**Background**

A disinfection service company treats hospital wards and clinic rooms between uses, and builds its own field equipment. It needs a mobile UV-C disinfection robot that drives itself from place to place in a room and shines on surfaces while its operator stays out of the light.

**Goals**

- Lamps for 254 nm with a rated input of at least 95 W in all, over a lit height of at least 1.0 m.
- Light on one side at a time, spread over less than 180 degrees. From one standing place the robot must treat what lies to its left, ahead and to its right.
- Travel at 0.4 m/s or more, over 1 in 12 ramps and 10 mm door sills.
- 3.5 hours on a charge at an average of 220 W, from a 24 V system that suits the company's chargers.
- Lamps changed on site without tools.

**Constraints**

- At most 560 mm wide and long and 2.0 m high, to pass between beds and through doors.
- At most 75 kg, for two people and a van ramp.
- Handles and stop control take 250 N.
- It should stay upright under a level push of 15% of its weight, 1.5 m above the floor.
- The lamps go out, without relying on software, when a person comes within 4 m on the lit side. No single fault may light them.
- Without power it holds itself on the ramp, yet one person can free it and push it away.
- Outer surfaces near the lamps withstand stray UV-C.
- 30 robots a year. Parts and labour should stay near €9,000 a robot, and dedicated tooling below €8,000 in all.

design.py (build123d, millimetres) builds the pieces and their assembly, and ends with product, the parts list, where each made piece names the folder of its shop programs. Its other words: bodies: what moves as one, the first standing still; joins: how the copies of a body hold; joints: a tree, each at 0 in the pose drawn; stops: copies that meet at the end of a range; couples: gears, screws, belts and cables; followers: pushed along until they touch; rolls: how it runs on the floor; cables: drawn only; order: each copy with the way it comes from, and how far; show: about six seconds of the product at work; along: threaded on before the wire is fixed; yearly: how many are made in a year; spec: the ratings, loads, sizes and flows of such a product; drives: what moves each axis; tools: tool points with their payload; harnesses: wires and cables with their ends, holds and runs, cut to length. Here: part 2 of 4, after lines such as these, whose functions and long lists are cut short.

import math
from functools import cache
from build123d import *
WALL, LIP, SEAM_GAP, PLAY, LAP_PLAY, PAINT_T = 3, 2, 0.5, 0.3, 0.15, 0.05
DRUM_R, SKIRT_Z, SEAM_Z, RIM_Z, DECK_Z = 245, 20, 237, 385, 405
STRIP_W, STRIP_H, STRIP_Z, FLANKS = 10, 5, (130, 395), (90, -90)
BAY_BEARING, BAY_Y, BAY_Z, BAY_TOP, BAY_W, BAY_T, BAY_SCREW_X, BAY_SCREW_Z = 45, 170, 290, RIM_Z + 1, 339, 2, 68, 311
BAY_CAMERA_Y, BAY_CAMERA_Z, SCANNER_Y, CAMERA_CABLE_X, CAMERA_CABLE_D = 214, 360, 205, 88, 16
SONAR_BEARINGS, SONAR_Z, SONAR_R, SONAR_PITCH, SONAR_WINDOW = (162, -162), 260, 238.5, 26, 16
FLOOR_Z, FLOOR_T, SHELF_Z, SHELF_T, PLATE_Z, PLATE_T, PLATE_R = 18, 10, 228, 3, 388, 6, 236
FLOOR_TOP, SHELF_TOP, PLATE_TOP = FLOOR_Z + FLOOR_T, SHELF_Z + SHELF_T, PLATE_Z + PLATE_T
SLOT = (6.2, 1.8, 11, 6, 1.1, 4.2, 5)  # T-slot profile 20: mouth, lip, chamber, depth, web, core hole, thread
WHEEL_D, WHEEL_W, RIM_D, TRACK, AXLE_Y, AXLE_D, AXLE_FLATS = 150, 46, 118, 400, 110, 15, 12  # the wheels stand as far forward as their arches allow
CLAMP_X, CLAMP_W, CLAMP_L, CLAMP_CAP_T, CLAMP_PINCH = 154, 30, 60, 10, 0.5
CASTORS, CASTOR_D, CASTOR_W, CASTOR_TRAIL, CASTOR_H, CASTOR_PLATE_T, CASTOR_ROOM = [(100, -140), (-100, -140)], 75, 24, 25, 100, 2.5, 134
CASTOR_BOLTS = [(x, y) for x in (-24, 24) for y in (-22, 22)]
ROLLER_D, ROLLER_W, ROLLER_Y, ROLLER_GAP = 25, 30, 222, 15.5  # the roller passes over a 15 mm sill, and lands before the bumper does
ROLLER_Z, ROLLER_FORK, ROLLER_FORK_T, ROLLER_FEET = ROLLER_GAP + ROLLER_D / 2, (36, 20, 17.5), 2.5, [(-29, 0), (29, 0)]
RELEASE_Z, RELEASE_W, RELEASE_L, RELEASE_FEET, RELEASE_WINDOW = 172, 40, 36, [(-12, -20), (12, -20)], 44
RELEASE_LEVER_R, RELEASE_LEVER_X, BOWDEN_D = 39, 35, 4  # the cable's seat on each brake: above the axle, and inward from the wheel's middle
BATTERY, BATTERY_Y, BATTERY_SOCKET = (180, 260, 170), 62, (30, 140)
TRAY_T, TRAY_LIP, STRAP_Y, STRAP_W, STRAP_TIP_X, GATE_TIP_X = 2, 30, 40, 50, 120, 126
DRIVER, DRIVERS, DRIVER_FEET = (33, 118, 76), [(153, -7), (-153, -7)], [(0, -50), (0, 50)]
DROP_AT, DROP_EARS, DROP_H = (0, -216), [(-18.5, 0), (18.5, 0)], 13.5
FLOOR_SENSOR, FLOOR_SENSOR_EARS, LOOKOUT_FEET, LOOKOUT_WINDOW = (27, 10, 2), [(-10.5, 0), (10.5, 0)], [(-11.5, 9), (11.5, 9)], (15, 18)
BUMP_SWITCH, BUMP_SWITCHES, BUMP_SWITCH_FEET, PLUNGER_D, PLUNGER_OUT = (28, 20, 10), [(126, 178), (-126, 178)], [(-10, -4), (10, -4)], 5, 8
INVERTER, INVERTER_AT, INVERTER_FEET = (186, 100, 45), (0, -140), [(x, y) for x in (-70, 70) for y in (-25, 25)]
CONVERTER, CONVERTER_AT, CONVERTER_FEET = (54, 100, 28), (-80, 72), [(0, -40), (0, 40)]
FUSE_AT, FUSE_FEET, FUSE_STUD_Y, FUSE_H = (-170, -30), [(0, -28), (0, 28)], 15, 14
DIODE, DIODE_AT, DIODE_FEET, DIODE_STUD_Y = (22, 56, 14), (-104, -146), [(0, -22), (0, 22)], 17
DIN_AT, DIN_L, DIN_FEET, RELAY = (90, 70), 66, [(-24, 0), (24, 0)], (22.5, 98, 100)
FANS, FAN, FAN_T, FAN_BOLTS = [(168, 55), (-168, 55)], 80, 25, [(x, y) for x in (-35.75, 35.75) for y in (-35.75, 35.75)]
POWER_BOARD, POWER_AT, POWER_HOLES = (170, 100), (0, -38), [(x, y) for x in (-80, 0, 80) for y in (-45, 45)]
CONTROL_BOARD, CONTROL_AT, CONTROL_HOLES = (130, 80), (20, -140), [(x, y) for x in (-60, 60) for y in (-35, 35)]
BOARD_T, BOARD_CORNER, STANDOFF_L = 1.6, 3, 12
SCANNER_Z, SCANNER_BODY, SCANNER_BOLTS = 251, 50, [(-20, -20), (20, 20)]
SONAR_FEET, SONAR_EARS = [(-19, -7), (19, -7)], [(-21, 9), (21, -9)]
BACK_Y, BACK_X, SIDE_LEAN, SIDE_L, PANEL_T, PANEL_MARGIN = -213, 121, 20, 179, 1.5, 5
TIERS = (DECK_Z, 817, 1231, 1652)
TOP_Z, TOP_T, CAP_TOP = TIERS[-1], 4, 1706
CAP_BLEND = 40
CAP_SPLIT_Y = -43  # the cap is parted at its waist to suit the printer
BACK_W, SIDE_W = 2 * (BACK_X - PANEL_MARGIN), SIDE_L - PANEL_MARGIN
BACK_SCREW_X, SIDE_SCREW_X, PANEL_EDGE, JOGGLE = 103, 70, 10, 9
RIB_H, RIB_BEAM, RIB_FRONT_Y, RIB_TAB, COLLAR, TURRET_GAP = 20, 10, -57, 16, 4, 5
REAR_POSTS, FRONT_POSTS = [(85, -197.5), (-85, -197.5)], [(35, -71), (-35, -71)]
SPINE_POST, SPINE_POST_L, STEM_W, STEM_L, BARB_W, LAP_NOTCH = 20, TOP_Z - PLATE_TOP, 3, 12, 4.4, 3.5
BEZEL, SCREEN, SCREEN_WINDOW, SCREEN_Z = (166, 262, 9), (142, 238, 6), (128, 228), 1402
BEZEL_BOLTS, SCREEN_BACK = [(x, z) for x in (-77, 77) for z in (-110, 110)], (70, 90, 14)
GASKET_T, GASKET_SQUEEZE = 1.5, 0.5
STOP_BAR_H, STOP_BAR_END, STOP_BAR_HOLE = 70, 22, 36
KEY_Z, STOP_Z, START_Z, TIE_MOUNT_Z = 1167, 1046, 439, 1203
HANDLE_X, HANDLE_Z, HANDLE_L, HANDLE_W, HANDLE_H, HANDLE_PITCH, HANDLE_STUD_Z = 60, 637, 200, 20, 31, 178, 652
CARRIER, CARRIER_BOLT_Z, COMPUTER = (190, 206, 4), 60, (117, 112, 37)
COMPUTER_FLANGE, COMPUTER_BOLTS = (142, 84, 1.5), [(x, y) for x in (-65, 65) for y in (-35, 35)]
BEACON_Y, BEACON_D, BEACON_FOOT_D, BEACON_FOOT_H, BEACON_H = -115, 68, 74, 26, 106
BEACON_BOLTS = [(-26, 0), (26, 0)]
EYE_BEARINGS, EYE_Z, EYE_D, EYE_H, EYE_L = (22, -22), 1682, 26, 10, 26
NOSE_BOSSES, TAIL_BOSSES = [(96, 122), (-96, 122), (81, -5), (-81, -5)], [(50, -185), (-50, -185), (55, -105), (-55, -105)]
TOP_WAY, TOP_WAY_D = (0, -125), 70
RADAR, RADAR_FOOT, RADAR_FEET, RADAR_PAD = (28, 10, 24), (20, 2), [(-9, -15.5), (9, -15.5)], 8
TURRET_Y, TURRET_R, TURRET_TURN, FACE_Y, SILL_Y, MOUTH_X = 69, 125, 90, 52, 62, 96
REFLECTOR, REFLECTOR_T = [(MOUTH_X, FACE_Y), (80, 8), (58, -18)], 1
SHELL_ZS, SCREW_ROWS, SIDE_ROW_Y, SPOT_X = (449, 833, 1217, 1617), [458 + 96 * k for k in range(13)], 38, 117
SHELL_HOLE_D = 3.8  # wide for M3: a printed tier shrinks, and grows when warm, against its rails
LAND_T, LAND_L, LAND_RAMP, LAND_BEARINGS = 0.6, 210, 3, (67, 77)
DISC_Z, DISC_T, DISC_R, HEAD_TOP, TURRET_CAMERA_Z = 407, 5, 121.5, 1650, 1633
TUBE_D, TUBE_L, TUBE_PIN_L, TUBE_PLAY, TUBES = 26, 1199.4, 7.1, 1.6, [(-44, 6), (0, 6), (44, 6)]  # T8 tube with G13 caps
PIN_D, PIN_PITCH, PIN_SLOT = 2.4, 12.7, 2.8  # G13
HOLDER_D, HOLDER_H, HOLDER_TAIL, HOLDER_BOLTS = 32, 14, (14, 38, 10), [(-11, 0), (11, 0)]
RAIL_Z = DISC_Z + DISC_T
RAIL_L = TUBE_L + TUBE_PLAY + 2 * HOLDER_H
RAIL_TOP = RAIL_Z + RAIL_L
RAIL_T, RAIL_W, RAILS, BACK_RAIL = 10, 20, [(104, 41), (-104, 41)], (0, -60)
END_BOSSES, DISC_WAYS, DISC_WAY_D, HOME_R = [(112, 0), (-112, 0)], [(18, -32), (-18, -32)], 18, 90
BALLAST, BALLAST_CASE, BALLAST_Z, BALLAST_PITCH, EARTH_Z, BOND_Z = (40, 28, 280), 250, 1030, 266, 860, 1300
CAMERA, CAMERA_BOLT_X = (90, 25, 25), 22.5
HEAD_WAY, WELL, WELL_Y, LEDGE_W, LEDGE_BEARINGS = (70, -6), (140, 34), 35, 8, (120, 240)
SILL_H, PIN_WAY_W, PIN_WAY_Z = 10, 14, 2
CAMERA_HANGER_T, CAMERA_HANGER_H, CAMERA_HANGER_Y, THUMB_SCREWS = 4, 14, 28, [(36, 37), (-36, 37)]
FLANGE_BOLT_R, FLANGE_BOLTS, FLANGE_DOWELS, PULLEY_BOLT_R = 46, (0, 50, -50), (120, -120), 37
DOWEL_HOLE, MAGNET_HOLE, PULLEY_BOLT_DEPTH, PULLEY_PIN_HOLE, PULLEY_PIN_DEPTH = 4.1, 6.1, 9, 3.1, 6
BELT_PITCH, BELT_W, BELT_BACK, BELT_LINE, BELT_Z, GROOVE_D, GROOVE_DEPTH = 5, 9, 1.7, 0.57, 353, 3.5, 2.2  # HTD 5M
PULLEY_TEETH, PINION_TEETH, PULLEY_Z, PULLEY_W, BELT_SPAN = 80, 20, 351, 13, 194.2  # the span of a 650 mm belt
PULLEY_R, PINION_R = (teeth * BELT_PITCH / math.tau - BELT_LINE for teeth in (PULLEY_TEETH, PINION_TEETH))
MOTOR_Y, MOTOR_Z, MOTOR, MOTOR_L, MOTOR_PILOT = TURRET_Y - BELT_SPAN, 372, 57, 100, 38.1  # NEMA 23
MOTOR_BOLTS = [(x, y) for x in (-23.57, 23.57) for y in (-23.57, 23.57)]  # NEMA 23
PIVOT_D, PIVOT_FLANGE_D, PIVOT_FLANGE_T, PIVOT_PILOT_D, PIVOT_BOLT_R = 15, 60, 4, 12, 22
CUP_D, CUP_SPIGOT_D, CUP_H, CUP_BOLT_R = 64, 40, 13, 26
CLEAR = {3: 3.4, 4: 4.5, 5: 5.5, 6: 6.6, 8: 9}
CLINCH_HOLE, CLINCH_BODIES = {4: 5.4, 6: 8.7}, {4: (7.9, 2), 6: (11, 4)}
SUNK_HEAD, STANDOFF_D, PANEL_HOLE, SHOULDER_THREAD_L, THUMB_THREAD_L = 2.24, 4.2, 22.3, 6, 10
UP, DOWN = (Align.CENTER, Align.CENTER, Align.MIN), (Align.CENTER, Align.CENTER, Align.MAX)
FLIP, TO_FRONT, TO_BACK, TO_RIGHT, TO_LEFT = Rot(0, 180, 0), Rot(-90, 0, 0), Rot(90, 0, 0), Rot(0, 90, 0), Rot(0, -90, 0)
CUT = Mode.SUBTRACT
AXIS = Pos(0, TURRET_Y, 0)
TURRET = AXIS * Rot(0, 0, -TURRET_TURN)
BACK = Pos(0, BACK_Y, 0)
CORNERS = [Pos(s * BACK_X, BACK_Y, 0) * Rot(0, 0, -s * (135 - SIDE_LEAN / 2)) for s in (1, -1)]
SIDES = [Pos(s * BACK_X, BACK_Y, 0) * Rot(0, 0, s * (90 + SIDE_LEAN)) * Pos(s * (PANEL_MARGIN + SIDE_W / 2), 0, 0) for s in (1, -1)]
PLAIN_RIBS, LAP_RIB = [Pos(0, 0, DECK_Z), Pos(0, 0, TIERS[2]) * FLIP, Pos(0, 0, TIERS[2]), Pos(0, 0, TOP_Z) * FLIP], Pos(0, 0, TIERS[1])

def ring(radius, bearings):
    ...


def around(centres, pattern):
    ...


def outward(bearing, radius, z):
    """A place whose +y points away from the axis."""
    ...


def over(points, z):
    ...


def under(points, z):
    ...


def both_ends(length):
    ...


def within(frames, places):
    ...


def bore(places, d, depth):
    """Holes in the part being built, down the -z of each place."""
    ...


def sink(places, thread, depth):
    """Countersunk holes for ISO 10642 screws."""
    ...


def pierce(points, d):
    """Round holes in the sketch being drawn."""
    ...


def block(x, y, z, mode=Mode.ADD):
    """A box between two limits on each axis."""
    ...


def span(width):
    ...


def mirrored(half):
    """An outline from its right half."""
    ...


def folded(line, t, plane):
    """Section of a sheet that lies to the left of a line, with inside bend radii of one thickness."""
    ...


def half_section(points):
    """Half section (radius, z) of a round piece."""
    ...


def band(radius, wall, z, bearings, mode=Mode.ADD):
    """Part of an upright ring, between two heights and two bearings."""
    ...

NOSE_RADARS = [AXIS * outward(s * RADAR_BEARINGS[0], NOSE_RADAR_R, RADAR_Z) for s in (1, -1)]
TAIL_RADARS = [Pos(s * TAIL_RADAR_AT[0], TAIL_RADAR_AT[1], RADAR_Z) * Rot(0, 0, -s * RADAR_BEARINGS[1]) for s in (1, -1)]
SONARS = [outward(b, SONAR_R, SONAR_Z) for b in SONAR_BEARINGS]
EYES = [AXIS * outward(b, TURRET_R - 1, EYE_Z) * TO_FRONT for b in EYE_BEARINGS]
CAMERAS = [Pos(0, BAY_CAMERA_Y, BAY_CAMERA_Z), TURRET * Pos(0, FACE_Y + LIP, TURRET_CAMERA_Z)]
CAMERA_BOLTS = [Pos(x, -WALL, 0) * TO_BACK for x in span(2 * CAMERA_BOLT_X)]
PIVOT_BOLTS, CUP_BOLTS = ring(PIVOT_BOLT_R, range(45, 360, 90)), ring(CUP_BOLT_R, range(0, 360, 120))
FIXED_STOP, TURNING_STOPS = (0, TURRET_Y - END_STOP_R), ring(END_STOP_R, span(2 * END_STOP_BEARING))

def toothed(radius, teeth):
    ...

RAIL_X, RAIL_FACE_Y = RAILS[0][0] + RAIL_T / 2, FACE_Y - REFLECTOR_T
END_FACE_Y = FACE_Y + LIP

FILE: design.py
def cut_round(radius, face_y, z=0):
    with BuildSketch(Plane.XY.offset(z)) as outline:
        Circle(radius)
        with Locations((0, face_y + radius)):
            Rectangle(3 * radius, 2 * radius, mode=CUT)
    return outline.sketch


def recess(z, grown=0):
    """The room in front of the reflector."""
    with BuildSketch(Plane.XY.offset(z)) as room:
        Polygon(*mirrored([*reversed(REFLECTOR), (MOUTH_X, SILL_Y + 1)]), align=None)
        if grown:
            offset(amount=grown, kind=Kind.INTERSECTION)
    return room.sketch


def rail_pockets(height):
    with Locations(*RAILS):
        Box(RAIL_T + 2 * PLAY, RAIL_W + 2 * PLAY, height, align=UP, mode=CUT)


def seam_ledge(top, tongue):
    """A rib inside the upper edge of a shell keeps its back round, and a tongue on the rib centres the next shell."""
    wall = TURRET_R - WALL
    rib = half_section([(wall + 1, top - LEDGE_W - WALL - 1), (wall + 1, top), (wall - LEDGE_W, top), (wall - LEDGE_W, top - WALL)])
    revolve(Rot(0, 0, 90 - LEDGE_BEARINGS[1]) * rib, Axis.Z, LEDGE_BEARINGS[1] - LEDGE_BEARINGS[0])
    if tongue:
        band(wall - PLAY, WALL, (top, top + 2 * WALL), LEDGE_BEARINGS)


def make_lower_disc():
    with BuildPart() as disc:
        extrude(cut_round(TURRET_R - 1, SILL_Y - 1), DISC_T)
        fillet(disc.edges().filter_by(Axis.Z).group_by(Axis.Y)[-1], 3)
        sink(under([*RAILS, BACK_RAIL], 0), 5, DISC_T)
        sink(under(END_BOSSES, 0) + over(ring(FLANGE_BOLT_R, FLANGE_BOLTS), DISC_T), 4, DISC_T)
        sink(under(around(TUBES, HOLDER_BOLTS), 0), 3, DISC_T)
        bore(under(ring(FLANGE_BOLT_R, FLANGE_DOWELS), 0), DOWEL_HOLE, DISC_T)
        bore(under(DISC_WAYS, 0), DISC_WAY_D, DISC_T)
        bore(under([(0, -HOME_R)], 0), MAGNET_HOLE, DISC_T)
    return disc.part


def make_upper_disc():
    with BuildPart() as disc:
        extrude(cut_round(DISC_R, RAIL_FACE_Y - 0.5), DISC_T)
        fillet(disc.edges().filter_by(Axis.Z).group_by(Axis.Y)[-1], 3)
        sink(over([*RAILS, BACK_RAIL], DISC_T), 5, DISC_T)
        sink(over(END_BOSSES, DISC_T), 4, DISC_T)
        sink(over(around(TUBES, HOLDER_BOLTS), DISC_T), 3, DISC_T)
        bore(under(PIVOT_BOLTS + TURNING_STOPS + THUMB_SCREWS, 0), 4, DISC_T)
        bore([FLIP], PIVOT_PILOT_D, DISC_T)
    return disc.part


RAIL_END_DEPTH, JAMB_FACE_DEPTH, BOND_DEPTH = 16, 8, 10
JAMB_SIDE_HOLES = [Pos(RAIL_T / 2, SIDE_ROW_Y - RAILS[0][1], z - RAIL_Z) * TO_RIGHT for z in SCREW_ROWS]
JAMB_FACE_HOLES = [Pos(0, RAIL_W / 2, z - RAIL_Z) * TO_FRONT for z in SCREW_ROWS]
BALLAST_BOLTS = [BALLAST_Z + z for z in span(BALLAST_PITCH)]
BACK_RAIL_HOLES = [Pos(RAIL_T / 2, 0, z - RAIL_Z) * TO_RIGHT for z in (*BALLAST_BOLTS, EARTH_Z)]
ON_BACK_RAIL, RAIL_BOND = TURRET * Pos(*BACK_RAIL, RAIL_Z) * Rot(0, 0, -90), Pos(0, RAIL_W / 2, BOND_Z - RAIL_Z) * TO_FRONT


def rail():
    with BuildPart() as bar:
        Box(RAIL_T, RAIL_W, RAIL_L, align=UP)
        bore(both_ends(RAIL_L), 5, RAIL_END_DEPTH)
    return bar.part


def make_jamb_rail():
    with BuildPart() as jamb:
        add(rail())
        bore(JAMB_SIDE_HOLES, 3, RAIL_T)
        bore(JAMB_FACE_HOLES, 3, JAMB_FACE_DEPTH)
    return jamb.part


def make_back_rail():
    with BuildPart() as back:
        add(rail())
        bore(BACK_RAIL_HOLES, 4, RAIL_T)
        bore([RAIL_BOND], 4, BOND_DEPTH)
    return back.part


def make_turret_foot():
    height = SHELL_ZS[0] - RAIL_Z
    with BuildPart() as foot:
        extrude(cut_round(TURRET_R, SILL_Y), height)
        with BuildSketch():
            Circle(TURRET_R - WALL)
            add(recess(0, WALL), mode=CUT)
            with Locations((0, RAILS[0][1] - RAIL_W / 2 - WALL)):
                Rectangle(2 * TURRET_R, TURRET_R, align=(Align.CENTER, Align.MIN), mode=CUT)
        extrude(amount=height, mode=CUT)
        extrude(recess(HOLDER_H - SEAM_GAP), height, mode=CUT)
        with BuildSketch(Plane.YZ):
            Polygon((SILL_Y, HOLDER_H / 2), (SILL_Y, height), (END_FACE_Y, height), align=None)  # the sill slopes
        extrude(amount=TURRET_R, both=True, mode=CUT)
        with Locations(*END_BOSSES):
            Box(22, 12, HOLDER_H, align=UP)
        rail_pockets(height)
        bore(under(END_BOSSES, 0), 5, 9)
        bore(under(TUBES, 0), HOLDER_D + 2 * PLAY, HOLDER_H)
        for x, y in TUBES:
            with BuildSketch(Plane.XZ.offset(-y)), Locations((x, 0)):
                side = HOLDER_TAIL[0] / 2 + PLAY
                Polygon(*mirrored([(side, 0), (side, HOLDER_H), (1, HOLDER_H + side)]), align=None)  # gabled, to print without support
            extrude(amount=HOLDER_TAIL[1], mode=CUT)
            block([x + w for w in span(TUBE_D + 1)], (y, WELL_Y), (0, HOLDER_H), CUT)
            block([x + w for w in span(PIN_WAY_W)], (WELL_Y, SILL_Y), (PIN_WAY_Z, HOLDER_H), CUT)  # the tube's pins pass the sill here
        block(span(WELL[0]), (WELL_Y, SILL_Y), (SILL_H, HOLDER_H), CUT)
        with BuildSketch(), Locations((0, WELL_Y)):
            RectangleRounded(*WELL, 3)  # for the driver of the spindle's screws
        extrude(amount=HOLDER_H, mode=CUT)
        seam_ledge(height, tongue=True)
    return foot.part


def make_turret_head():
    """The recess runs on up to the upper disc. Its mouth is open from jamb to jamb."""
    height, boss = HEAD_TOP - SHELL_ZS[-1], RAIL_TOP - SHELL_ZS[-1]
    inside, wall_y = END_FACE_Y - WALL, (REFLECTOR[-1][1] - WALL, REFLECTOR[1][1])
    with BuildPart() as head:
        extrude(cut_round(TURRET_R, END_FACE_Y), height)
        extrude(cut_round(TURRET_R - WALL, inside, WALL), height, mode=CUT)
        extrude(cut_round(TURRET_R - 22, 20), WALL, mode=CUT)
        with BuildSketch():
            add(recess(0, WALL))
            add(cut_round(TURRET_R, FACE_Y), mode=Mode.INTERSECT)
        extrude(amount=boss)
        extrude(recess(0), boss, mode=CUT)
        with Locations(*END_BOSSES):
            Box(22, 12, boss, align=UP)
        rail_pockets(height)
        bore(over(END_BOSSES, boss), 5, 9)
        for x, _ in TUBES:
            block([x + w for w in span(HOLDER_TAIL[0] + 2 * PLAY)], wall_y, (boss - HOLDER_TAIL[2] - PLAY, boss), CUT)
        with Locations(Pos(*HEAD_WAY, boss) * Rot(0, 0, 50)):
            Box(CAMERA_CABLE_D, 2 * WALL, CAMERA_CABLE_D, align=DOWN, mode=CUT)
    return head.part


def make_camera_hanger():
    """Two thumb screws hold it under the upper disc, and the camera's back bears on the head's brow. With it off, each tube draws straight out."""
    with BuildPart() as hanger:
        block(span(CAMERA[0]), (CAMERA_HANGER_Y, END_FACE_Y), (-CAMERA_HANGER_T, 0))
        fillet(hanger.edges().filter_by(Axis.Z).group_by(Axis.Y)[0], 4)
        block(span(CAMERA[0]), (END_FACE_Y - WALL, END_FACE_Y), (-CAMERA_HANGER_H, 0))
        bore(over(THUMB_SCREWS, 0), CLEAR[4], CAMERA_HANGER_T)
        bore(within([Pos(0, END_FACE_Y, TURRET_CAMERA_Z - RAIL_TOP)], CAMERA_BOLTS), CLEAR[3], WALL)
    return hanger.part


def shell_screws(rows):
    return [Pos(s * SPOT_X, SIDE_ROW_Y, z) * way for s, way in ((1, TO_RIGHT), (-1, TO_LEFT)) for z in rows]


def turret_shell(bottom, top):
    with BuildPart() as shell:
        with BuildSketch():
            add(cut_round(TURRET_R, FACE_Y))
            add(cut_round(TURRET_R - WALL, SIDE_ROW_Y - 7), mode=CUT)
            with Locations((0, FACE_Y)):
                Rectangle(2 * RAIL_X, 2 * FACE_Y, mode=CUT)
        extrude(amount=top - bottom - SEAM_GAP)
        seam_ledge(top - bottom - SEAM_GAP, tongue=top < SHELL_ZS[-1])
        rows = [z - bottom for z in SCREW_ROWS if bottom < z < top]
        low, high = (rows[2] + z for z in span(LAND_L))
        land = half_section([(TURRET_R - LAND_T, low - LAND_RAMP), (TURRET_R + LAND_T, low), (TURRET_R + LAND_T, high), (TURRET_R - LAND_T, high + LAND_RAMP)])
        for bearing in (LAND_BEARINGS[1], -LAND_BEARINGS[0]):  # a raised land under three screws of each edge
            revolve(Rot(0, 0, 90 - bearing) * land, Axis.Z, LAND_BEARINGS[1] - LAND_BEARINGS[0])
        screws = shell_screws(rows)
        bore(screws, SHELL_HOLE_D, SPOT_X - RAIL_X)
        bore(within(screws, [FLIP]), 7, 5)
    return shell.part


def make_turret_shell():
    return turret_shell(*SHELL_ZS[:2])


def make_top_turret_shell():
    return turret_shell(*SHELL_ZS[2:])


REFLECTOR_SCREWS = [Pos(x, FACE_Y, z) * TO_FRONT for x, _ in RAILS for z in SCREW_ROWS]
REFLECTOR_BOND = Pos(TUBES[2][0], REFLECTOR[-1][1] - REFLECTOR_T, BOND_Z) * TO_BACK  # behind a tube


def make_reflector():
    with BuildPart() as reflector:
        extrude(folded(mirrored([(RAIL_X - PLAY, FACE_Y), *REFLECTOR]), REFLECTOR_T, Plane.XY), SHELL_ZS[-1] - SHELL_ZS[0] - 2 * SEAM_GAP)
        lowered = Pos(0, 0, -SHELL_ZS[0] - SEAM_GAP)
        bore(within([lowered], REFLECTOR_SCREWS), CLEAR[3], REFLECTOR_T)
        bore([lowered * REFLECTOR_BOND], CLINCH_HOLE[4], REFLECTOR_T)
    return reflector.part


# ---------------------------------------------------------------- spine and cap
def spine_outline(inset, front_y, z=0):
    lean = math.radians(SIDE_LEAN)
    corners = [(BACK_X - (y - BACK_Y) * math.tan(lean) - inset / math.cos(lean), y) for y in (BACK_Y + inset, front_y)]
    with BuildSketch(Plane.XY.offset(z)) as outline:
        Polygon(*mirrored(corners), align=None)
    return outline.sketch


def on_panels(frames, x, rows, inset=0):
    """Screw places on panels, whose outsides face the -y of their frames."""
    return within(frames, [Pos(s * x, inset, z) * TO_BACK for z in rows for s in (1, -1)])


def rib_seats(inset):
    return on_panels([BACK], BACK_SCREW_X, [RIB_H / 2], inset) + on_panels(SIDES, SIDE_SCREW_X, [RIB_H / 2], inset)


RIB_SCREWS = [Pos(x, RIB_FRONT_Y, RIB_H + RIB_TAB / 2) * TO_FRONT for x, _ in FRONT_POSTS]


def rib(inset):
    """It slides down the four posts. Two tabs are screwed to the front ones, and between these it is hollowed to clear the turret."""
    posts = REAR_POSTS + FRONT_POSTS
    with BuildPart() as frame:
        with BuildSketch() as outline:
            add(spine_outline(inset, RIB_FRONT_Y))
            add(spine_outline(inset + RIB_BEAM, RIB_FRONT_Y - RIB_BEAM - COLLAR), mode=CUT)
            with Locations(*[(x + math.copysign(15, x), y) for x, y in posts]):
                Rectangle(SPINE_POST + 2 * COLLAR + 30, SPINE_POST + 2 * COLLAR)
            add(spine_outline(inset, RIB_FRONT_Y), mode=Mode.INTERSECT)
            with Locations(*CORNERS):
                Rectangle(BARB_W + 2 * PLAY, 2 * STEM_L + 2, mode=CUT)
            fillet(outline.vertices(), 1)
        extrude(amount=RIB_H)
        with Locations(*around(posts, [(0, -PLAY)])):
            Box(SPINE_POST + 2 * PLAY, SPINE_POST + 2 * PLAY, RIB_H, align=UP, mode=CUT)
        chamfer(frame.edges(Select.LAST).filter_by(Axis.Z, reverse=True), 1)
        for x, _ in FRONT_POSTS:
            block([x + w for w in span(SPINE_POST)], (RIB_FRONT_Y - COLLAR, RIB_FRONT_Y), (RIB_H / 2, RIB_H + RIB_TAB))
        bore([AXIS * FLIP], 2 * (TURRET_R + TURRET_GAP), RIB_H + RIB_TAB)
        bore(rib_seats(inset), 5, 7.5)
        sink(RIB_SCREWS, 4, COLLAR)
    return frame.part


def make_rib():
    return rib(PANEL_T)


def make_lap_rib():
    return rib(2 * PANEL_T)


def panel(tier, width, screw_x):
    """Its outside lies on y = 0, its foot on z = 0. The lowest is joggled to lap behind the next."""
    height = TIERS[tier + 1] - TIERS[tier]
    lap = [(PANEL_T, height + RIB_H), (PANEL_T, height - 1), (0, height - JOGGLE)] if tier == 0 else [(0, height - SEAM_GAP)]
    with BuildPart() as sheet:
        extrude(folded([*lap, (0, 0)], PANEL_T, Plane.YZ), width / 2, both=True)
        if tier == 0:
            with BuildSketch(Plane.XZ):  # the lap is narrower, to leave room for the corner strip's barb
                edge, top = width / 2, height + RIB_H
                Polygon((edge, height - JOGGLE + 1), (edge, top), (edge - LAP_NOTCH, top), (edge - LAP_NOTCH, height - 2), align=None)
                mirror(about=Plane.YZ)
            extrude(amount=-2 * PANEL_T, mode=CUT)
        rows = (PANEL_EDGE, height + (PANEL_EDGE if tier == 0 else -PANEL_EDGE))
        bore(on_panels([Pos()], screw_x, rows), CLEAR[4], 2 * PANEL_T)
    return sheet.part


def on_back(points, inset=0):
    return [BACK * Pos(x, inset, z) * TO_BACK for x, z in points]


def behind_back(points, inset):
    return [BACK * Pos(x, inset, z) * TO_FRONT for x, z in points]


def back_holes(tier, points, d):
    bore([Pos(x, 0, z - TIERS[tier]) * TO_BACK for x, z in points], d, PANEL_T)


HANDLE_BOLTS = [(x, HANDLE_Z + z) for x in span(2 * HANDLE_X) for z in span(HANDLE_PITCH)]
CARRIER_BOLTS = [(x, HANDLE_Z + z) for x, _ in REAR_POSTS for z in span(2 * CARRIER_BOLT_Z)]
SCREEN_BOLTS = around([(0, SCREEN_Z)], BEZEL_BOLTS)


def make_lower_back_panel():
    with BuildPart() as back:
        add(panel(0, BACK_W, BACK_SCREW_X))
        back_holes(0, [(0, START_Z)], 19.2)
        back_holes(0, HANDLE_BOLTS, CLEAR[6])
        back_holes(0, [(0, HANDLE_STUD_Z)], CLEAR[3])
    return back.part


def make_middle_back_panel():
    with BuildPart() as back:
        add(panel(1, BACK_W, BACK_SCREW_X))
        back_holes(1, [(0, STOP_Z), (0, KEY_Z)], PANEL_HOLE)  # IEC 60947-5-1, size 22
        back_holes(1, [(0, TIE_MOUNT_Z)], CLEAR[4])
    return back.part


def make_upper_back_panel():
    with BuildPart() as back:
        add(panel(2, BACK_W, BACK_SCREW_X))
        back_holes(2, SCREEN_BOLTS, CLEAR[3])
        with BuildSketch(Plane.XZ), Locations((0, SCREEN_Z - TIERS[2])):
            RectangleRounded(SCREEN_BACK[0] + 4, SCREEN_BACK[1] + 4, 3)
        extrude(amount=-PANEL_T, mode=CUT)
    return back.part


def make_lower_side_panel():
    return panel(0, SIDE_W, SIDE_SCREW_X)


def make_middle_side_panel():
    return panel(1, SIDE_W, SIDE_SCREW_X)


def make_upper_side_panel():
    return panel(2, SIDE_W, SIDE_SCREW_X)


def make_corner_strip():
    """A bead over the edges of back and side panels. Its barbed stem is pushed in between them, and pulls out again."""
    half = math.radians(45 - SIDE_LEAN / 2)
    slope = 1 / math.tan(half)
    root, lip = 1.5 - PANEL_MARGIN, -slope * STRIP_W / 2
    barb = [(x, -slope * x - PANEL_T / math.sin(half)) for x in (BARB_W / 2, STEM_W / 2)]
    with BuildPart() as strip:
        with BuildSketch() as section:
            Polygon(*mirrored([(1, -STEM_L), *barb, (STEM_W / 2, root), (-root / slope, root), (STRIP_W / 2, lip),
                               (STRIP_W / 2 + 1.2, lip), (STRIP_W / 2 + 1.2, 3)]), align=None)
            fillet(section.vertices().group_by(Axis.Y)[-1], STRIP_H)
        extrude(amount=TOP_Z - DECK_Z - SEAM_GAP)
    return strip.part


def on_carrier(points):
    return [(x, z - HANDLE_Z) for x, z in points]


def make_carrier_plate():
    """Behind the lower back panel: it leads the handles' load into the posts, and carries the computer."""
    with BuildPart() as plate:
        with BuildSketch():
            RectangleRounded(*CARRIER[:2], 4)
            pierce(on_carrier(HANDLE_BOLTS), CLEAR[6])
            pierce(on_carrier([(0, HANDLE_STUD_Z)]) + COMPUTER_BOLTS, 3)
        extrude(amount=CARRIER[2])
        sink(over(on_carrier(CARRIER_BOLTS), CARRIER[2]), 4, CARRIER[2])
    return plate.part


STOP_BAR_BOLTS = [(x, 0) for x, _ in REAR_POSTS]


def make_stop_bar():
    """Behind the middle back panel: it leads a blow on the stop button into the posts."""
    half = [(STOP_BAR_HOLE / 2, STOP_BAR_H / 2), (REAR_POSTS[0][0] - SPINE_POST, STOP_BAR_END / 2), (CARRIER[0] / 2, STOP_BAR_END / 2)]
    with BuildPart() as bar:
        with BuildSketch() as outline:
            Polygon(*mirrored([*((x, -y) for x, y in half), *reversed(half)]), align=None)
            fillet(outline.vertices(), 4)
            Circle(STOP_BAR_HOLE / 2, mode=CUT)
        extrude(amount=CARRIER[2])
        sink(over(STOP_BAR_BOLTS, CARRIER[2]), 4, CARRIER[2])
    return bar.part


TAB_SCREWS, CARRIER_SCREWS = within([*PLAIN_RIBS, LAP_RIB], RIB_SCREWS), on_back(CARRIER_BOLTS + around([(0, STOP_Z)], STOP_BAR_BOLTS), PANEL_T)
POST_CORE = SPINE_POST - 2 * SLOT[3]
CROSS_HOLES = [Pos(0, POST_CORE / 2, z - PLATE_TOP) * TO_FRONT for z in sorted({round(screw.position.Z) for screw in TAB_SCREWS + CARRIER_SCREWS})]


def make_spine_post():
    """All four are alike. Tapped holes through the core set the heights of ribs, carrier and stop bar."""
    mouth, lip, chamber, depth, web, core, thread = SLOT
    face = SPINE_POST / 2
    with BuildPart() as post:
        with BuildSketch():
            RectangleRounded(SPINE_POST, SPINE_POST, 1.5)
            with PolarLocations(0, 4):
                Polygon(*mirrored([(-mouth / 2, face), (-mouth / 2, face - lip), (-chamber / 2, face - lip), (-chamber / 2, chamber / 2 + web),
                                   (depth + web - face, face - depth)]), align=None, mode=CUT)
            Circle(core / 2, mode=CUT)
        extrude(amount=SPINE_POST_L)
        bore(both_ends(SPINE_POST_L), thread, 3 * thread)
        bore(CROSS_HOLES, 4, POST_CORE)
    return post.part


def make_handle():
    grip, leg = 11, HANDLE_L - HANDLE_PITCH
    with BuildPart() as handle:
        with BuildSketch(Plane.YZ) as side:
            Rectangle(HANDLE_L, HANDLE_H, align=(Align.CENTER, Align.MIN))
            Rectangle(HANDLE_L - 2 * leg + 4, HANDLE_H - grip, align=(Align.CENTER, Align.MIN), mode=CUT)
            fillet(side.vertices().filter_by(lambda v: v.Y > 1), 6)
        extrude(amount=HANDLE_W / 2, both=True)
        fillet(handle.edges().filter_by(Axis.X, reverse=True).filter_by(lambda e: e.center().Z > 1), 2)
        bore(under([(0, y) for y in span(HANDLE_PITCH)], 0), 7, 13)
    return handle.part


def make_bezel():
    with BuildPart() as bezel:
        with BuildSketch():
            RectangleRounded(*BEZEL[:2], 6)
        extrude(amount=BEZEL[2])
        chamfer(bezel.edges().group_by(Axis.Z)[-1], 1)
        Box(SCREEN[0] + 2 * PLAY, SCREEN[1] + 2 * PLAY, SCREEN[2] + GASKET_T - GASKET_SQUEEZE, align=UP, mode=CUT)
        Box(*SCREEN_WINDOW, BEZEL[2], align=UP, mode=CUT)
        bore(under(BEZEL_BOLTS, 0), 4, 6)
    return bezel.part


def make_screen_gasket():
    with BuildPart() as gasket:
        with BuildSketch():
            RectangleRounded(*SCREEN[:2], 3)
            RectangleRounded(SCREEN_WINDOW[0] + 1, SCREEN_WINDOW[1] + 1, 1, mode=CUT)
        extrude(amount=GASKET_T)
    return gasket.part


def keyhole(inset, z=0):
    with BuildSketch(Plane.XY.offset(z)) as outline:
        add(spine_outline(inset, 0))
        with Locations((0, TURRET_Y)):
            Circle(TURRET_R - inset)
        fillet(outline.vertices().group_by(Axis.Y)[1], CAP_BLEND + inset)
        fillet(outline.vertices().group_by(Axis.Y)[0], WALL + 1 - inset)
    return outline.sketch


def make_top_plate():
    with BuildPart() as plate:
        with BuildSketch():
            add(keyhole(0))
            pierce([(0, TURRET_Y)], CUP_SPIGOT_D + PLAY)
            pierce([TOP_WAY], TOP_WAY_D)
            pierce(REAR_POSTS + FRONT_POSTS, CLEAR[5])
            pierce(TAIL_BOSSES, CLEAR[4])
            pierce([FIXED_STOP], 4)
        extrude(amount=TOP_T)
        sink(under(NOSE_BOSSES + around([(0, TURRET_Y)], CUP_BOLTS), 0), 4, TOP_T)
    return plate.part


CAP_Z = TOP_Z + TOP_T


def cap_part(limits, bosses, radars):
    """The radars hang on pads under its roof, and look through its wall."""
    height = CAP_TOP - CAP_Z
    with BuildPart() as cap:
        extrude(keyhole(0), height)
        chamfer(cap.edges().group_by(Axis.Z)[-1], 1)
        extrude(keyhole(WALL), height - WALL, mode=CUT)
        block(span(2 * DRUM_R), limits, (0, height), Mode.INTERSECT)
        with Locations(*bosses):
            Cone(6, 8, height - WALL, align=UP)
        bore(under(bosses, 0), 5, 9)
        pads = within([Pos(0, 0, -CAP_Z)], radars)
        with Locations(*pads):
            Box(RADAR[0], RADAR_FOOT[0], RADAR_PAD, align=(Align.CENTER, Align.MAX, Align.MIN))
        bore(within(pads, under(RADAR_FEET, 0)), 2.5, RADAR_PAD + 0.5)
    return cap.part


EYE_SEAT = 5


def make_cap_nose():
    eyes = within([Pos(0, 0, -CAP_Z)], EYES)
    with BuildPart() as nose:
        add(cap_part((CAP_SPLIT_Y, DRUM_R), NOSE_BOSSES, NOSE_RADARS))
        with Locations(*[AXIS * outward(b, TURRET_R - 1 - EYE_SEAT, 0) for b in EYE_BEARINGS]):
            Box(36, WALL + 0.5, CAP_TOP - CAP_Z - WALL, align=(Align.CENTER, Align.MIN, Align.MIN))  # flat seats for the nuts
        bore(eyes, PANEL_HOLE + 0.2, EYE_SEAT)
        bore(within(eyes, [FLIP]), EYE_D + 1, 2)
    return nose.part


def make_cap_tail():
    with BuildPart() as tail:
        add(cap_part((-DRUM_R, CAP_SPLIT_Y - PLAY), TAIL_BOSSES, TAIL_RADARS))
        bore(over(around([(0, BEACON_Y)], BEACON_BOLTS), CAP_TOP - CAP_Z), CLEAR[4], WALL)
        bore(over([(0, BEACON_Y)], CAP_TOP - CAP_Z), 26, WALL)
    return tail.part


# ---------------------------------------------------------------- boards
def bare_board(size, holes):
    with BuildPart() as board:
        with BuildSketch():
            RectangleRounded(*size, BOARD_CORNER)
            pierce(holes, 3.2)
        extrude(amount=BOARD_T)
    return board.part


def make_power_board():
    return bare_board(POWER_BOARD, POWER_HOLES)


def make_control_board():
    return bare_board(CONTROL_BOARD, CONTROL_HOLES)


# ---------------------------------------------------------------- bought units
AXLE_END = TRACK / 2 - CLAMP_X + CLAMP_W / 2 + 1  # from the middle of the wheel
BRAKE_D, SWITCH_L, BUTTON_L, SOCKET_L, CARRIER_INSET = 80, 32, 20, 24, PANEL_T + CARRIER[2]
MOUTHS = {"XT90": (21.4, 10.4, 10), "XT60": (15.9, 8.6, 8), "Mini-Fit 2x6": (26.8, 10, 9), "pluggable 5.08 2": (10.6, 15.4, 8), "pluggable 5.08 3": (15.7, 15.4, 8),
          **{f"pluggable 3.81 {pins}": (3.8 * pins + 1.2, 11.4, 6) for pins in range(2, 8)},
          "JST XH 4": (12.7, 6.1, 5), "JST XH 6": (17.7, 6.1, 5), "JST PH 3": (8.2, 5, 4.5), "JST PH 4": (10.2, 5, 4.5),
          "USB-A": (12.5, 5.1, 12), "USB-C": (8.4, 2.6, 6.5), "micro USB": (6.9, 1.9, 5.5), "barrel": (6, 6, 9.5)}
BULLETS = {"XT90": (11, 4.5), "XT60": (7.2, 3.5)}  # pitch and diameter of the two contacts
QUARTER = Rot(0, 0, 90)
COMPUTER_BELOW, COMPUTER_ABOVE = (Pos(0, s * COMPUTER[1] / 2, COMPUTER[2] / 2) * turn for s, turn in ((1, TO_FRONT), (-1, TO_BACK)))

# Units with sockets: their places, and for each socket its plug and its mouth (the plug comes out along +z, its row runs along x)
UNITS = {
    "Battery": ([Pos(0, BATTERY_Y, FLOOR_TOP + TRAY_T)], {"out": ("XT90", Pos(-BATTERY[0] / 2, *BATTERY_SOCKET) * TO_LEFT)}),
    "Wheel driver": (over(DRIVERS, FLOOR_TOP), {name: (plug, Pos(-3, y, DRIVER[2]) * QUARTER) for name, plug, y in (
        ("motor", "Mini-Fit 2x6", 35), ("supply", "pluggable 5.08 2", -5), ("bus", "JST XH 6", -42))}),
    "Inverter": (under([INVERTER_AT], SHELF_Z), {"in": ("XT60", Pos(-INVERTER[0] / 2, 0, INVERTER[2] / 2) * TO_LEFT * QUARTER),
                                                 "out": ("pluggable 5.08 3", Pos(INVERTER[0] / 2, 0, INVERTER[2] / 2) * TO_RIGHT * QUARTER)}),
    "Converter": (over([CONVERTER_AT], SHELF_TOP), {"in": ("pluggable 3.81 3", Pos(0, -38, CONVERTER[2])), "out": ("pluggable 3.81 2", Pos(0, 38, CONVERTER[2]))}),
    "Safety relay": (over([DIN_AT], SHELF_TOP), {name: (f"pluggable 3.81 {pins}", Pos(0, y, RELAY[2]) * QUARTER) for name, pins, y in (
        ("link", 7, -30), ("loop", 6, 6), ("coils", 5, 36))}),
    "Turret motor": ([Pos(0, MOTOR_Y, MOTOR_Z)], {"supply": ("pluggable 3.81 2", Pos(-10, 12, MOTOR_L)), "bus": ("JST XH 6", Pos(-10, -12, MOTOR_L))}),
    "Computer": (behind_back([(0, HANDLE_Z)], CARRIER_INSET), {name: (plug, side * Pos(x, 0)) for name, plug, side, x in (
        ("supply", "barrel", COMPUTER_BELOW, -42), ("turret", "USB-C", COMPUTER_BELOW, -18), ("scanner", "USB-A", COMPUTER_BELOW, 2),
        ("bay", "USB-A", COMPUTER_BELOW, 22), ("controller", "USB-A", COMPUTER_BELOW, 42),
        ("screen", "USB-C", COMPUTER_ABOVE, -30), ("left eye", "USB-A", COMPUTER_ABOVE, 10), ("right eye", "USB-A", COMPUTER_ABOVE, 35))}),
    "Screen": (on_back([(0, SCREEN_Z)]), {"data": ("USB-C", Pos(0, -SCREEN_BACK[1] / 2, -8) * TO_BACK)}),
    "Depth camera": (CAMERAS, {"data": ("USB-C", Pos(CAMERA[0] / 2, CAMERA[1] / 2) * TO_RIGHT * QUARTER)}),
    "Scanner": ([Pos(0, SCANNER_Y, SCANNER_Z)], {"data": ("micro USB", Pos(0, -SCANNER_BODY / 2, 15) * TO_BACK),
                                                 "fields": ("JST PH 4", Pos(-13, -SCANNER_BODY / 2, 6) * TO_BACK)}),
    "Drop sensor": (over([DROP_AT], FLOOR_TOP), {"data": ("JST PH 3", Pos(0, 0, DROP_H))}),
    "Sonar": (SONARS, {"data": ("JST XH 4", Pos(0, -17.5, 15))}),
    "Radar": (NOSE_RADARS + TAIL_RADARS, {"data": ("JST PH 3", Pos(0, -RADAR[1], -16) * TO_BACK)}),
    "Start button": (on_back([(0, START_Z)]), {"data": ("JST PH 3", Pos(0, 0, -BUTTON_L) * FLIP)}),
}


def sockets(unit):
    for plug, mouth in UNITS[unit][1].values():
        with Locations(mouth):
            Box(*MOUTHS[plug], align=DOWN, mode=CUT)
            if plug in BULLETS:
                pitch, d = BULLETS[plug]
                with GridLocations(pitch, 0, 2, 1):
                    Cylinder(d / 2, MOUTHS[plug][2], align=DOWN)


def make_hub_stator():
    """The fixed half of a hub motor: wound stator, spring-applied brake, and an axle with two flats, from whose end the lead comes."""
    shoulder = AXLE_END - CLAMP_W - 1
    with BuildPart() as stator:
        Cylinder(48, 24)
        Cylinder(BRAKE_D / 2, WHEEL_W / 2 - 3, align=DOWN)
        block((-RELEASE_LEVER_R, -24), span(12), (-RELEASE_LEVER_X - 5, 0))  # the case of the brake's hand lever
        Cylinder(10, shoulder, align=DOWN)
        Cylinder(10, WHEEL_W / 2 - 4, align=UP)
        Cylinder(AXLE_D / 2, AXLE_END, align=DOWN)
        for side in (1, -1):
            block((side * AXLE_FLATS / 2, side * AXLE_D), span(AXLE_D), (-AXLE_END, -shoulder), CUT)
    return stator.part


def make_hub_rotor():
    """The turning half: magnet ring, side covers and their two sealed bearings."""
    with BuildPart() as rotor:
        Cylinder(RIM_D / 2, WHEEL_W)
        chamfer(rotor.edges().filter_by(GeomType.CIRCLE), 2)
        Cylinder(48.5, 24.2, mode=CUT)
        bore([Pos()], BRAKE_D + 1, WHEEL_W / 2 - 2.9)
        bore([Pos(0, 0, WHEEL_W / 2 - 3.9)], 20.1, WHEEL_W)
    return rotor.part


def make_tyre():
    with BuildPart() as tyre:
        Cylinder(WHEEL_D / 2, WHEEL_W - 4)
        fillet(tyre.edges().filter_by(GeomType.CIRCLE), 9)
        Cylinder(RIM_D / 2, WHEEL_W, mode=CUT)
    return tyre.part


def make_castor_plate():
    with BuildPart() as plate:
        with BuildSketch():
            RectangleRounded(62, 58, 6)
            pierce(CASTOR_BOLTS, CLEAR[6])
        extrude(amount=-CASTOR_PLATE_T)
        revolve(half_section([(0, -16), (15, -16), (15, -12), (6, -12), (6, -7), (20, -7), (20, -1), (0, -1)]), Axis.Z)  # both ball races
    return plate.part


def make_castor_fork():
    axle = (-CASTOR_TRAIL, CASTOR_D / 2 - CASTOR_H)
    with BuildPart() as fork:
        with BuildSketch(Plane.YZ) as side:
            Polygon((-22, -10), (axle[0] - 11, axle[1] - 8), (axle[0] + 7, axle[1] - 8), (12, -22), (12, -10), align=None)
            fillet(side.vertices().group_by(Axis.Y)[0], 6)
        extrude(amount=18, both=True)
        Box(31, CASTOR_H, CASTOR_H, align=DOWN, mode=CUT)
        revolve(half_section([(6.05, -11.95), (22, -11.95), (22, -7.05), (6.05, -7.05)]), Axis.Z)
        with Locations(Pos(0, *axle) * TO_RIGHT):
            Cylinder(4, 40)
    return fork.part


def make_castor_wheel():
    with BuildPart() as wheel:
        Cylinder(CASTOR_D / 2, CASTOR_W)
        fillet(wheel.edges().filter_by(GeomType.CIRCLE), 6)
        Cylinder(10, 30.8)
        Cylinder(4.05, 31, mode=CUT)
    return wheel.part


def make_roller_fork():
    width, length, height = ROLLER_FORK
    with BuildPart() as fork:
        with BuildSketch():
            RectangleRounded(2 * ROLLER_FEET[1][0] + 16, length, 4)
            pierce(ROLLER_FEET, CLEAR[5])
        extrude(amount=ROLLER_FORK_T)
        block(span(width), span(length), (-8, height))
        block(span(width - 2 * ROLLER_FORK_T), span(length), (-8, height - ROLLER_FORK_T), CUT)
        with Locations(Pos(0, 0, ROLLER_Z - FLOOR_TOP) * TO_RIGHT):
            Cylinder(4, width)
    return fork.part


def make_nose_roller():
    with BuildPart() as roller:
        Cylinder(ROLLER_D / 2, ROLLER_W)
        fillet(roller.edges().filter_by(GeomType.CIRCLE), 4)
        Cylinder(7, ROLLER_W + 0.8)
        Cylinder(4.05, ROLLER_W + 1, mode=CUT)
    return roller.part


LUG_T = 1.2  # room for a cable lug under a terminal's nut


def terminal_studs(places, thread):
    with Locations(*places):
        Cylinder(thread / 2, 2 * thread, align=UP)
    with BuildSketch(*[Plane(place * Pos(0, 0, LUG_T)) for place in places]) as nuts:
        RegularPolygon(0.92 * thread, 6)
    extrude(nuts.sketch, 0.8 * thread)


def make_battery():
    with BuildPart() as battery:
        Box(*BATTERY, align=UP)
        fillet(battery.edges(), 4)
        sockets("Battery")
    return battery.part


def cased_unit(size, radius, holes, thread):
    """A bought box that stands on z = 0, with tapped holes in its base."""
    with BuildPart() as unit:
        Box(*size, align=UP)
        fillet(unit.edges().filter_by(Axis.Z), radius)
        bore(under(holes, 0), thread, 8)
    return unit.part


def make_wheel_driver():
    with BuildPart() as driver:
        add(cased_unit(DRIVER, 1.5, DRIVER_FEET, 4))
        with Locations((DRIVER[0] / 2, 0, 0)), GridLocations(0, 10, 1, 9):
            Box(12, 6, DRIVER[2], align=UP, mode=CUT)  # cooling fins
        sockets("Wheel driver")
    return driver.part


INVERTER_EARTH = Pos(-80, -INVERTER[1] / 2, 30) * TO_BACK


def make_inverter():
    with BuildPart() as inverter:
        add(cased_unit(INVERTER, 2, INVERTER_FEET, 4))
        with Locations((0, 0, INVERTER[2])), GridLocations(0, 10, 1, 9):
            Box(INVERTER[0], 6, 10, mode=CUT)  # cooling fins
        bore([INVERTER_EARTH], 4, 8)
        sockets("Inverter")
    return inverter.part


def make_converter():
    with BuildPart() as converter:
        add(cased_unit(CONVERTER, 2, CONVERTER_FEET, 4))
        with Locations((0, 0, CONVERTER[2])), GridLocations(0, 8, 1, 6):
            Box(CONVERTER[0], 4, 8, mode=CUT)  # cooling fins
        sockets("Converter")
    return converter.part


def make_computer():
    with BuildPart() as computer:
        Box(*COMPUTER, align=UP)
        fillet(computer.edges().filter_by(Axis.Z), 8)
        with BuildSketch():
            RectangleRounded(*COMPUTER_FLANGE[:2], 4)
            pierce(COMPUTER_BOLTS, CLEAR[3])
        extrude(amount=COMPUTER_FLANGE[2])
        with Locations((0, 0, COMPUTER[2] / 2)), GridLocations(COMPUTER[0], 6, 2, 13):
            Box(4, 3, 22, mode=CUT)  # vents
        sockets("Computer")
    return computer.part


def make_main_fuse():
    with BuildPart() as holder:
        add(cased_unit((26, 70, FUSE_H), 4, FUSE_FEET, 4))
        block(span(12), span(16), (FUSE_H, FUSE_H + 7))
        terminal_studs(over([(0, y) for y in span(2 * FUSE_STUD_Y)], FUSE_H), 5)
    return holder.part


def make_charge_diode():
    with BuildPart() as diode:
        add(cased_unit(DIODE, 3, DIODE_FEET, 4))
        block(span(11), span(4), (DIODE[2], DIODE[2] + 8))  # its blade fuse
        terminal_studs(over([(0, y) for y in span(2 * DIODE_STUD_Y)], DIODE[2]), 5)
    return diode.part


def din_section():
    with BuildSketch(Plane.YZ) as section:  # EN 60715, 35 x 7.5
        Polygon(*mirrored([(13.5, 0), (13.5, 6.5), (17.5, 6.5), (17.5, 7.5), (12.5, 7.5), (12.5, 1)]), align=None)
    return section.sketch


def make_din_rail():
    with BuildPart() as din:
        extrude(din_section(), DIN_L / 2, both=True)
        bore(under(DIN_FEET, 0), CLEAR[4], 1)
    return din.part


def make_safety_relay():
    with BuildPart() as relay:
        block(span(RELAY[0]), span(RELAY[1]), (4, RELAY[2]))
        block(span(RELAY[0]), span(29), (0, 7.5), CUT)
        extrude(din_section(), RELAY[0], both=True, mode=CUT)
        sockets("Safety relay")
    return relay.part


def make_fan():
    with BuildPart() as fan:
        with BuildSketch():
            RectangleRounded(FAN, FAN, 4)
            Circle(FAN / 2 - 2, mode=CUT)
            pierce(FAN_BOLTS, CLEAR[4])
            Circle(15)
            with PolarLocations(FAN / 3, 7):
                Rectangle(25, 1.5, rotation=8)
        extrude(amount=FAN_T)
        for radius in (21, 27, 33):
            band(radius, 1.5, (FAN_T - 1.5, FAN_T), (0, 360))  # finger guard
    return fan.part


def make_drop_sensor():
    with BuildPart() as sensor:
        Box(29.5, 13, DROP_H, align=UP)
        with BuildSketch():
            SlotOverall(44.5, 7.5)
            pierce(DROP_EARS, 3.2)
        extrude(amount=1.5)
        sockets("Drop sensor")
    return sensor.part


def make_floor_sensor():
    """It looks down its -z."""
    with BuildPart() as sensor:
        with BuildSketch():
            RectangleRounded(*FLOOR_SENSOR[:2], 1)
            pierce(FLOOR_SENSOR_EARS, 2.4)
        extrude(amount=FLOOR_SENSOR[2])
        Box(6.4, 3, 1.5, align=DOWN)
    return sensor.part


def make_radar():
    """It hangs from z = 0, and looks along +y."""
    with BuildPart() as radar:
        block(span(RADAR[0]), (-RADAR[1], 0), (-RADAR[2], 0))
        block(span(RADAR[0]), (-RADAR_FOOT[0], 0), (-RADAR_FOOT[1], 0))
        fillet(radar.edges().filter_by(Axis.Y).group_by(Axis.Z)[0], 3)
        bore(over(RADAR_FEET, 0), 3.2, RADAR_FOOT[1])
        sockets("Radar")
    return radar.part


PLUNGER = Pos(0, BUMP_SWITCH[1] / 2, BUMP_SWITCH[2] / 2 - 0.5) * TO_FRONT
BUMP_SWITCH_SEAT = 8


def make_bumper_switch():
    with BuildPart() as switch:
        Box(*BUMP_SWITCH, align=UP)
        fillet(switch.edges().filter_by(Axis.Z), 2)
        bore([PLUNGER], PLUNGER_D + 0.1, 2 * PLUNGER_OUT + 2)
        bore(under(BUMP_SWITCH_FEET, 0), 3.2, BUMP_SWITCH[2])
        bore(under(BUMP_SWITCH_FEET, BUMP_SWITCH_SEAT), 6.2, BUMP_SWITCH[2])
    return switch.part


def make_bumper_plunger():
    with BuildPart() as plunger:
        Cylinder(PLUNGER_D / 2, 2 * PLUNGER_OUT)
        fillet(plunger.edges().sort_by(Axis.Z)[-1], 1.5)
    return plunger.part


SONAR_CAN_L, SONAR_BOARD_T = 12, 1.6


def make_sonar():
    with BuildPart() as sonar:
        block(span(47), (-SONAR_CAN_L - SONAR_BOARD_T, -SONAR_CAN_L), span(24))
        block(span(14.4), (-SONAR_CAN_L - 9.4, -SONAR_CAN_L - SONAR_BOARD_T), (8, 15))
        with Locations(*[Pos(x, 0, 0) * TO_FRONT for x in span(SONAR_PITCH)]):
            Cylinder(8, SONAR_CAN_L, align=DOWN)
        bore([Pos(x, -SONAR_CAN_L, z) * TO_FRONT for x, z in SONAR_EARS], 2.4, SONAR_BOARD_T)
        sockets("Sonar")
    return sonar.part


def make_scanner():
    body = BAY_Z - WALL - SCANNER_Z - 0.5
    with BuildPart() as scanner:
        add(cased_unit((SCANNER_BODY, SCANNER_BODY, body), 3, SCANNER_BOLTS, 3))
        revolve(half_section([(0, body), (23, body), (23, 46), (20.5, 48), (18, 72), (0, 72)]), Axis.Z)
        fillet(scanner.edges().sort_by(Axis.Z)[-1], 3)
        sockets("Scanner")
    return scanner.part


def camera_face(inset, y):
    with BuildSketch(Plane.XZ.offset(-y)) as face:
        SlotOverall(CAMERA[0] - 2 * inset, CAMERA[2] - 2 * inset)
    return face.sketch


def make_depth_camera():
    with BuildPart() as camera:
        extrude(camera_face(0, CAMERA[1]), CAMERA[1])
        extrude(camera_face(1.5, CAMERA[1]), 1.5, mode=CUT)
        bore(CAMERA_BOLTS, 3, WALL + 4)
        sockets("Depth camera")
    return camera.part


def make_camera_glass():
    with BuildPart() as glass:
        extrude(camera_face(1.5, CAMERA[1]), 1.5)
    return glass.part


def make_screen():
    with BuildPart() as screen:
        Box(*SCREEN, align=UP)
        Box(*SCREEN_BACK, align=DOWN)
        fillet(screen.edges().filter_by(Axis.Z), 3)
        sockets("Screen")
    return screen.part


def panel_unit(thread, behind, head):
    """A round unit for a panel hole: threaded body below z = 0, and a head (radius, z) above."""
    with BuildPart() as unit:
        revolve(half_section([(0, -behind), (thread / 2 - 1, -behind), (thread / 2 - 1, -14), (thread / 2, -13), (thread / 2, 0), *head, (0, head[-1][1])]), Axis.Z)
    return unit.part


def make_head_camera():
    return panel_unit(22, EYE_L, [(EYE_D / 2, 0), (EYE_D / 2, EYE_H - 3), (EYE_D / 2 - 3, EYE_H), (7, EYE_H), (4, EYE_H - 2)])


def make_stop_switch():
    return panel_unit(22, SWITCH_L, [(15, 0), (15, 8), (11, 10), (11, 16)])


def make_stop_knob():
    with BuildPart() as knob:
        revolve(half_section([(0, 16), (13, 16), (19, 21), (19, 31), (0, 31)]), Axis.Z)
        fillet(knob.edges().sort_by(Axis.Z)[-1], 5)
    return knob.part


def make_key_switch():
    with BuildPart() as switch:
        add(panel_unit(22, SWITCH_L, [(14, 0), (14, 7), (12, 11), (8, 11), (8, 12)]))
        block(span(1.6), span(9), (6, 12), CUT)
    return switch.part


def make_start_button():
    with BuildPart() as button:
        add(panel_unit(19, BUTTON_L, [(12, 0), (12, 2), (10, 4), (8.5, 4), (8.5, 3), (7.5, 3), (7.5, 5)]))
        sockets("Start button")
    return button.part


def make_charge_socket():
    return panel_unit(22, SOCKET_L, [(14, 0), (14, 3), (11, 3), (11, 17), (9, 17), (9, 6)])


def make_brake_release():
    return panel_unit(22, RELEASE_L, [(14, 0), (14, 3), (4, 3), (4, 15)])


def make_release_knob():
    with BuildPart() as knob:
        revolve(half_section([(0, 15), (6, 15), (11, 18), (11, 24), (0, 24)]), Axis.Z)
        fillet(knob.edges().sort_by(Axis.Z)[-1], 3)
    return knob.part


ISOLATOR_BODY = 40


def make_isolator():
    with BuildPart() as isolator:
        Box(ISOLATOR_BODY, ISOLATOR_BODY, ISOLATOR_BODY, align=DOWN)
        fillet(isolator.edges().filter_by(Axis.Z), 4)
        Cylinder(11, 11, align=UP)
        block(span(6), span(19), (11, 25))
    return isolator.part


def make_beacon_foot():
    with BuildPart() as foot:
        Cone(BEACON_FOOT_D / 2, BEACON_D / 2 + 1, BEACON_FOOT_H, align=UP)
        bore(under(BEACON_BOLTS, 0), 4, 10)
    return foot.part


def make_beacon_dome():
    shoulder = BEACON_H - BEACON_FOOT_H - BEACON_D / 2
    with BuildPart() as dome:
        with BuildSketch(Plane.XZ):
            SlotCenterToCenter(2 * shoulder, BEACON_D, rotation=90)
            SlotCenterToCenter(2 * shoulder, BEACON_D - 4, rotation=90, mode=CUT)
            Rectangle(BEACON_D, BEACON_H, align=Align.MIN, mode=Mode.INTERSECT)
        revolve(axis=Axis.Z)
    return dome.part


def make_tube():
    cap = 17
    with BuildPart() as tube:
        Cylinder(TUBE_D / 2 - 0.5, TUBE_L, align=UP)
        with Locations((0, 0, cap)):
            Cylinder(TUBE_D / 2, TUBE_L - 2 * cap, align=UP)
        with Locations(*[(x, 0, -TUBE_PIN_L) for x in span(PIN_PITCH)]):
            Cylinder(PIN_D / 2, TUBE_L + 2 * TUBE_PIN_L, align=UP)
    return tube.part


def make_lamp_holder():
    """The pins go in along the slot. A quarter turn of the tube locks them across it, against the contacts."""
    collar, depth = 16, 8.5
    with BuildPart() as holder:
        Cylinder(HOLDER_D / 2, HOLDER_H + collar, align=UP)
        with BuildSketch(Plane.XY.offset(HOLDER_H)):
            SlotCenterPoint((0, HOLDER_D), (0, 0), TUBE_D + 1)
        extrude(amount=collar, mode=CUT)
        block(span(HOLDER_TAIL[0]), (-HOLDER_TAIL[1], 0), (0, HOLDER_TAIL[2]))
        with BuildSketch(Plane.XY.offset(HOLDER_H)):
            Circle((PIN_PITCH + PIN_SLOT) / 2)
            Rectangle(PIN_PITCH + PIN_D, HOLDER_D, mode=Mode.INTERSECT)  # the sprung contacts
            Circle((PIN_PITCH - PIN_SLOT) / 2, mode=CUT)
            with Locations((0, -PIN_PITCH / 2)):
                Rectangle(PIN_SLOT, HOLDER_D, align=(Align.CENTER, Align.MIN))
        extrude(amount=-depth, mode=CUT)
        bore(under(HOLDER_BOLTS, 0), 3, 8)
    return holder.part


def make_ballast():
    with BuildPart() as ballast:
        block(span(BALLAST[0]), (-1, 0), span(BALLAST[2]))
        block(span(BALLAST[0]), (-BALLAST[1], 0), span(BALLAST_CASE))
        bore([Pos(0, 0, z) * TO_FRONT for z in span(BALLAST_PITCH)], CLEAR[4], 1)
    return ballast.part


SHAFT_D, SHAFT_L, SHAFT_FLAT, SET_SCREW_Z = 8, 21, 3.5, 366.5


def make_turret_motor():
    with BuildPart() as motor:
        add(cased_unit((MOTOR, MOTOR, MOTOR_L), 4, MOTOR_BOLTS, 5))
        Cylinder(MOTOR_PILOT / 2, 1.6, align=DOWN)
        bore([Pos(0, 0, 50.05)], SHAFT_D + 0.1, 60)
        bore([Pos(0, 0, 42.05)], 30.5, 30.1)
        sockets("Turret motor")
    return motor.part


def make_motor_rotor():
    with BuildPart() as rotor:
        revolve(half_section([(0, -SHAFT_L), (SHAFT_D / 2, -SHAFT_L), (SHAFT_D / 2, 12), (15, 12), (15, 42), (SHAFT_D / 2, 42), (SHAFT_D / 2, 50), (0, 50)]), Axis.Z)
        block((SHAFT_FLAT, SHAFT_D), span(SHAFT_D), (-SHAFT_L, -2), CUT)
    return rotor.part


def make_motor_pulley():
    width = BELT_W + 1
    with BuildPart() as pulley:
        extrude(toothed(PINION_R, PINION_TEETH), width)
        with Locations((0, 0, -1), (0, 0, width)):
            Cylinder(PINION_R + 2.5, 1, align=UP)
        Cylinder(11, width + 7, align=UP)
        bore([Pos(0, 0, width + 7)], SHAFT_D, 20)
        bore([Pos(11, 0, SET_SCREW_Z - BELT_Z + 0.5) * TO_RIGHT], 4, 11)
    return pulley.part


def belt_loop(grown):
    big, small = PULLEY_R + grown, PINION_R + grown
    lean = math.degrees(math.asin((big - small) / BELT_SPAN))
    with BuildSketch() as loop:
        with BuildLine():
            front = CenterArc((0, 0), big, -lean, 180 + 2 * lean)
            rear = CenterArc((0, -BELT_SPAN), small, 180 + lean, 180 - 2 * lean)
            Line(front @ 1, rear @ 0)
            Line(rear @ 1, front @ 0)
        make_face()
    return loop.sketch


def make_belt():
    with BuildPart() as belt:
        extrude(belt_loop(BELT_BACK), BELT_W)
        extrude(belt_loop(0), BELT_W, mode=CUT)
    return belt.part


def make_inner_ring(d, od, width):
    with BuildPart() as inner:
        Cylinder(d / 2 + 0.16 * (od - d), width, align=UP)
        bore([FLIP], d, width)
    return inner.part


def make_outer_ring(d, od, width):
    """With the balls and the seals, which lie a little below its faces."""
    race, rim = d / 2 + 0.16 * (od - d) + 0.03, od / 2 - 0.16 * (od - d)
    with BuildPart() as outer:
        revolve(half_section([(race, 0.3), (rim, 0.3), (rim, 0), (od / 2, 0), (od / 2, width), (rim, width), (rim, width - 0.3), (race, width - 0.3)]), Axis.Z)
    return outer.part


HOME_TIP_Z, HOME_L = 401, 35


def make_home_sensor():
    with BuildPart() as sensor:
        Cylinder(4, HOME_L, align=DOWN)
    return sensor.part


def make_bushing(hole, length):
    with BuildPart() as bushing:
        Cylinder(hole / 2, length, align=DOWN)
        Cylinder(hole / 2 + 1.2, 1.2, align=UP)
        bore([Pos(0, 0, 2)], hole - 2.5, length + 2)
    return bushing.part


TIE_MOUNT = (8, 12, 13)


def make_tie_mount():
    with BuildPart() as mount:
        Box(*TIE_MOUNT, align=UP)
        block(span(TIE_MOUNT[0]), span(7), (8.5, 11), CUT)
        bore([FLIP], 4, 7.5)
    return mount.part
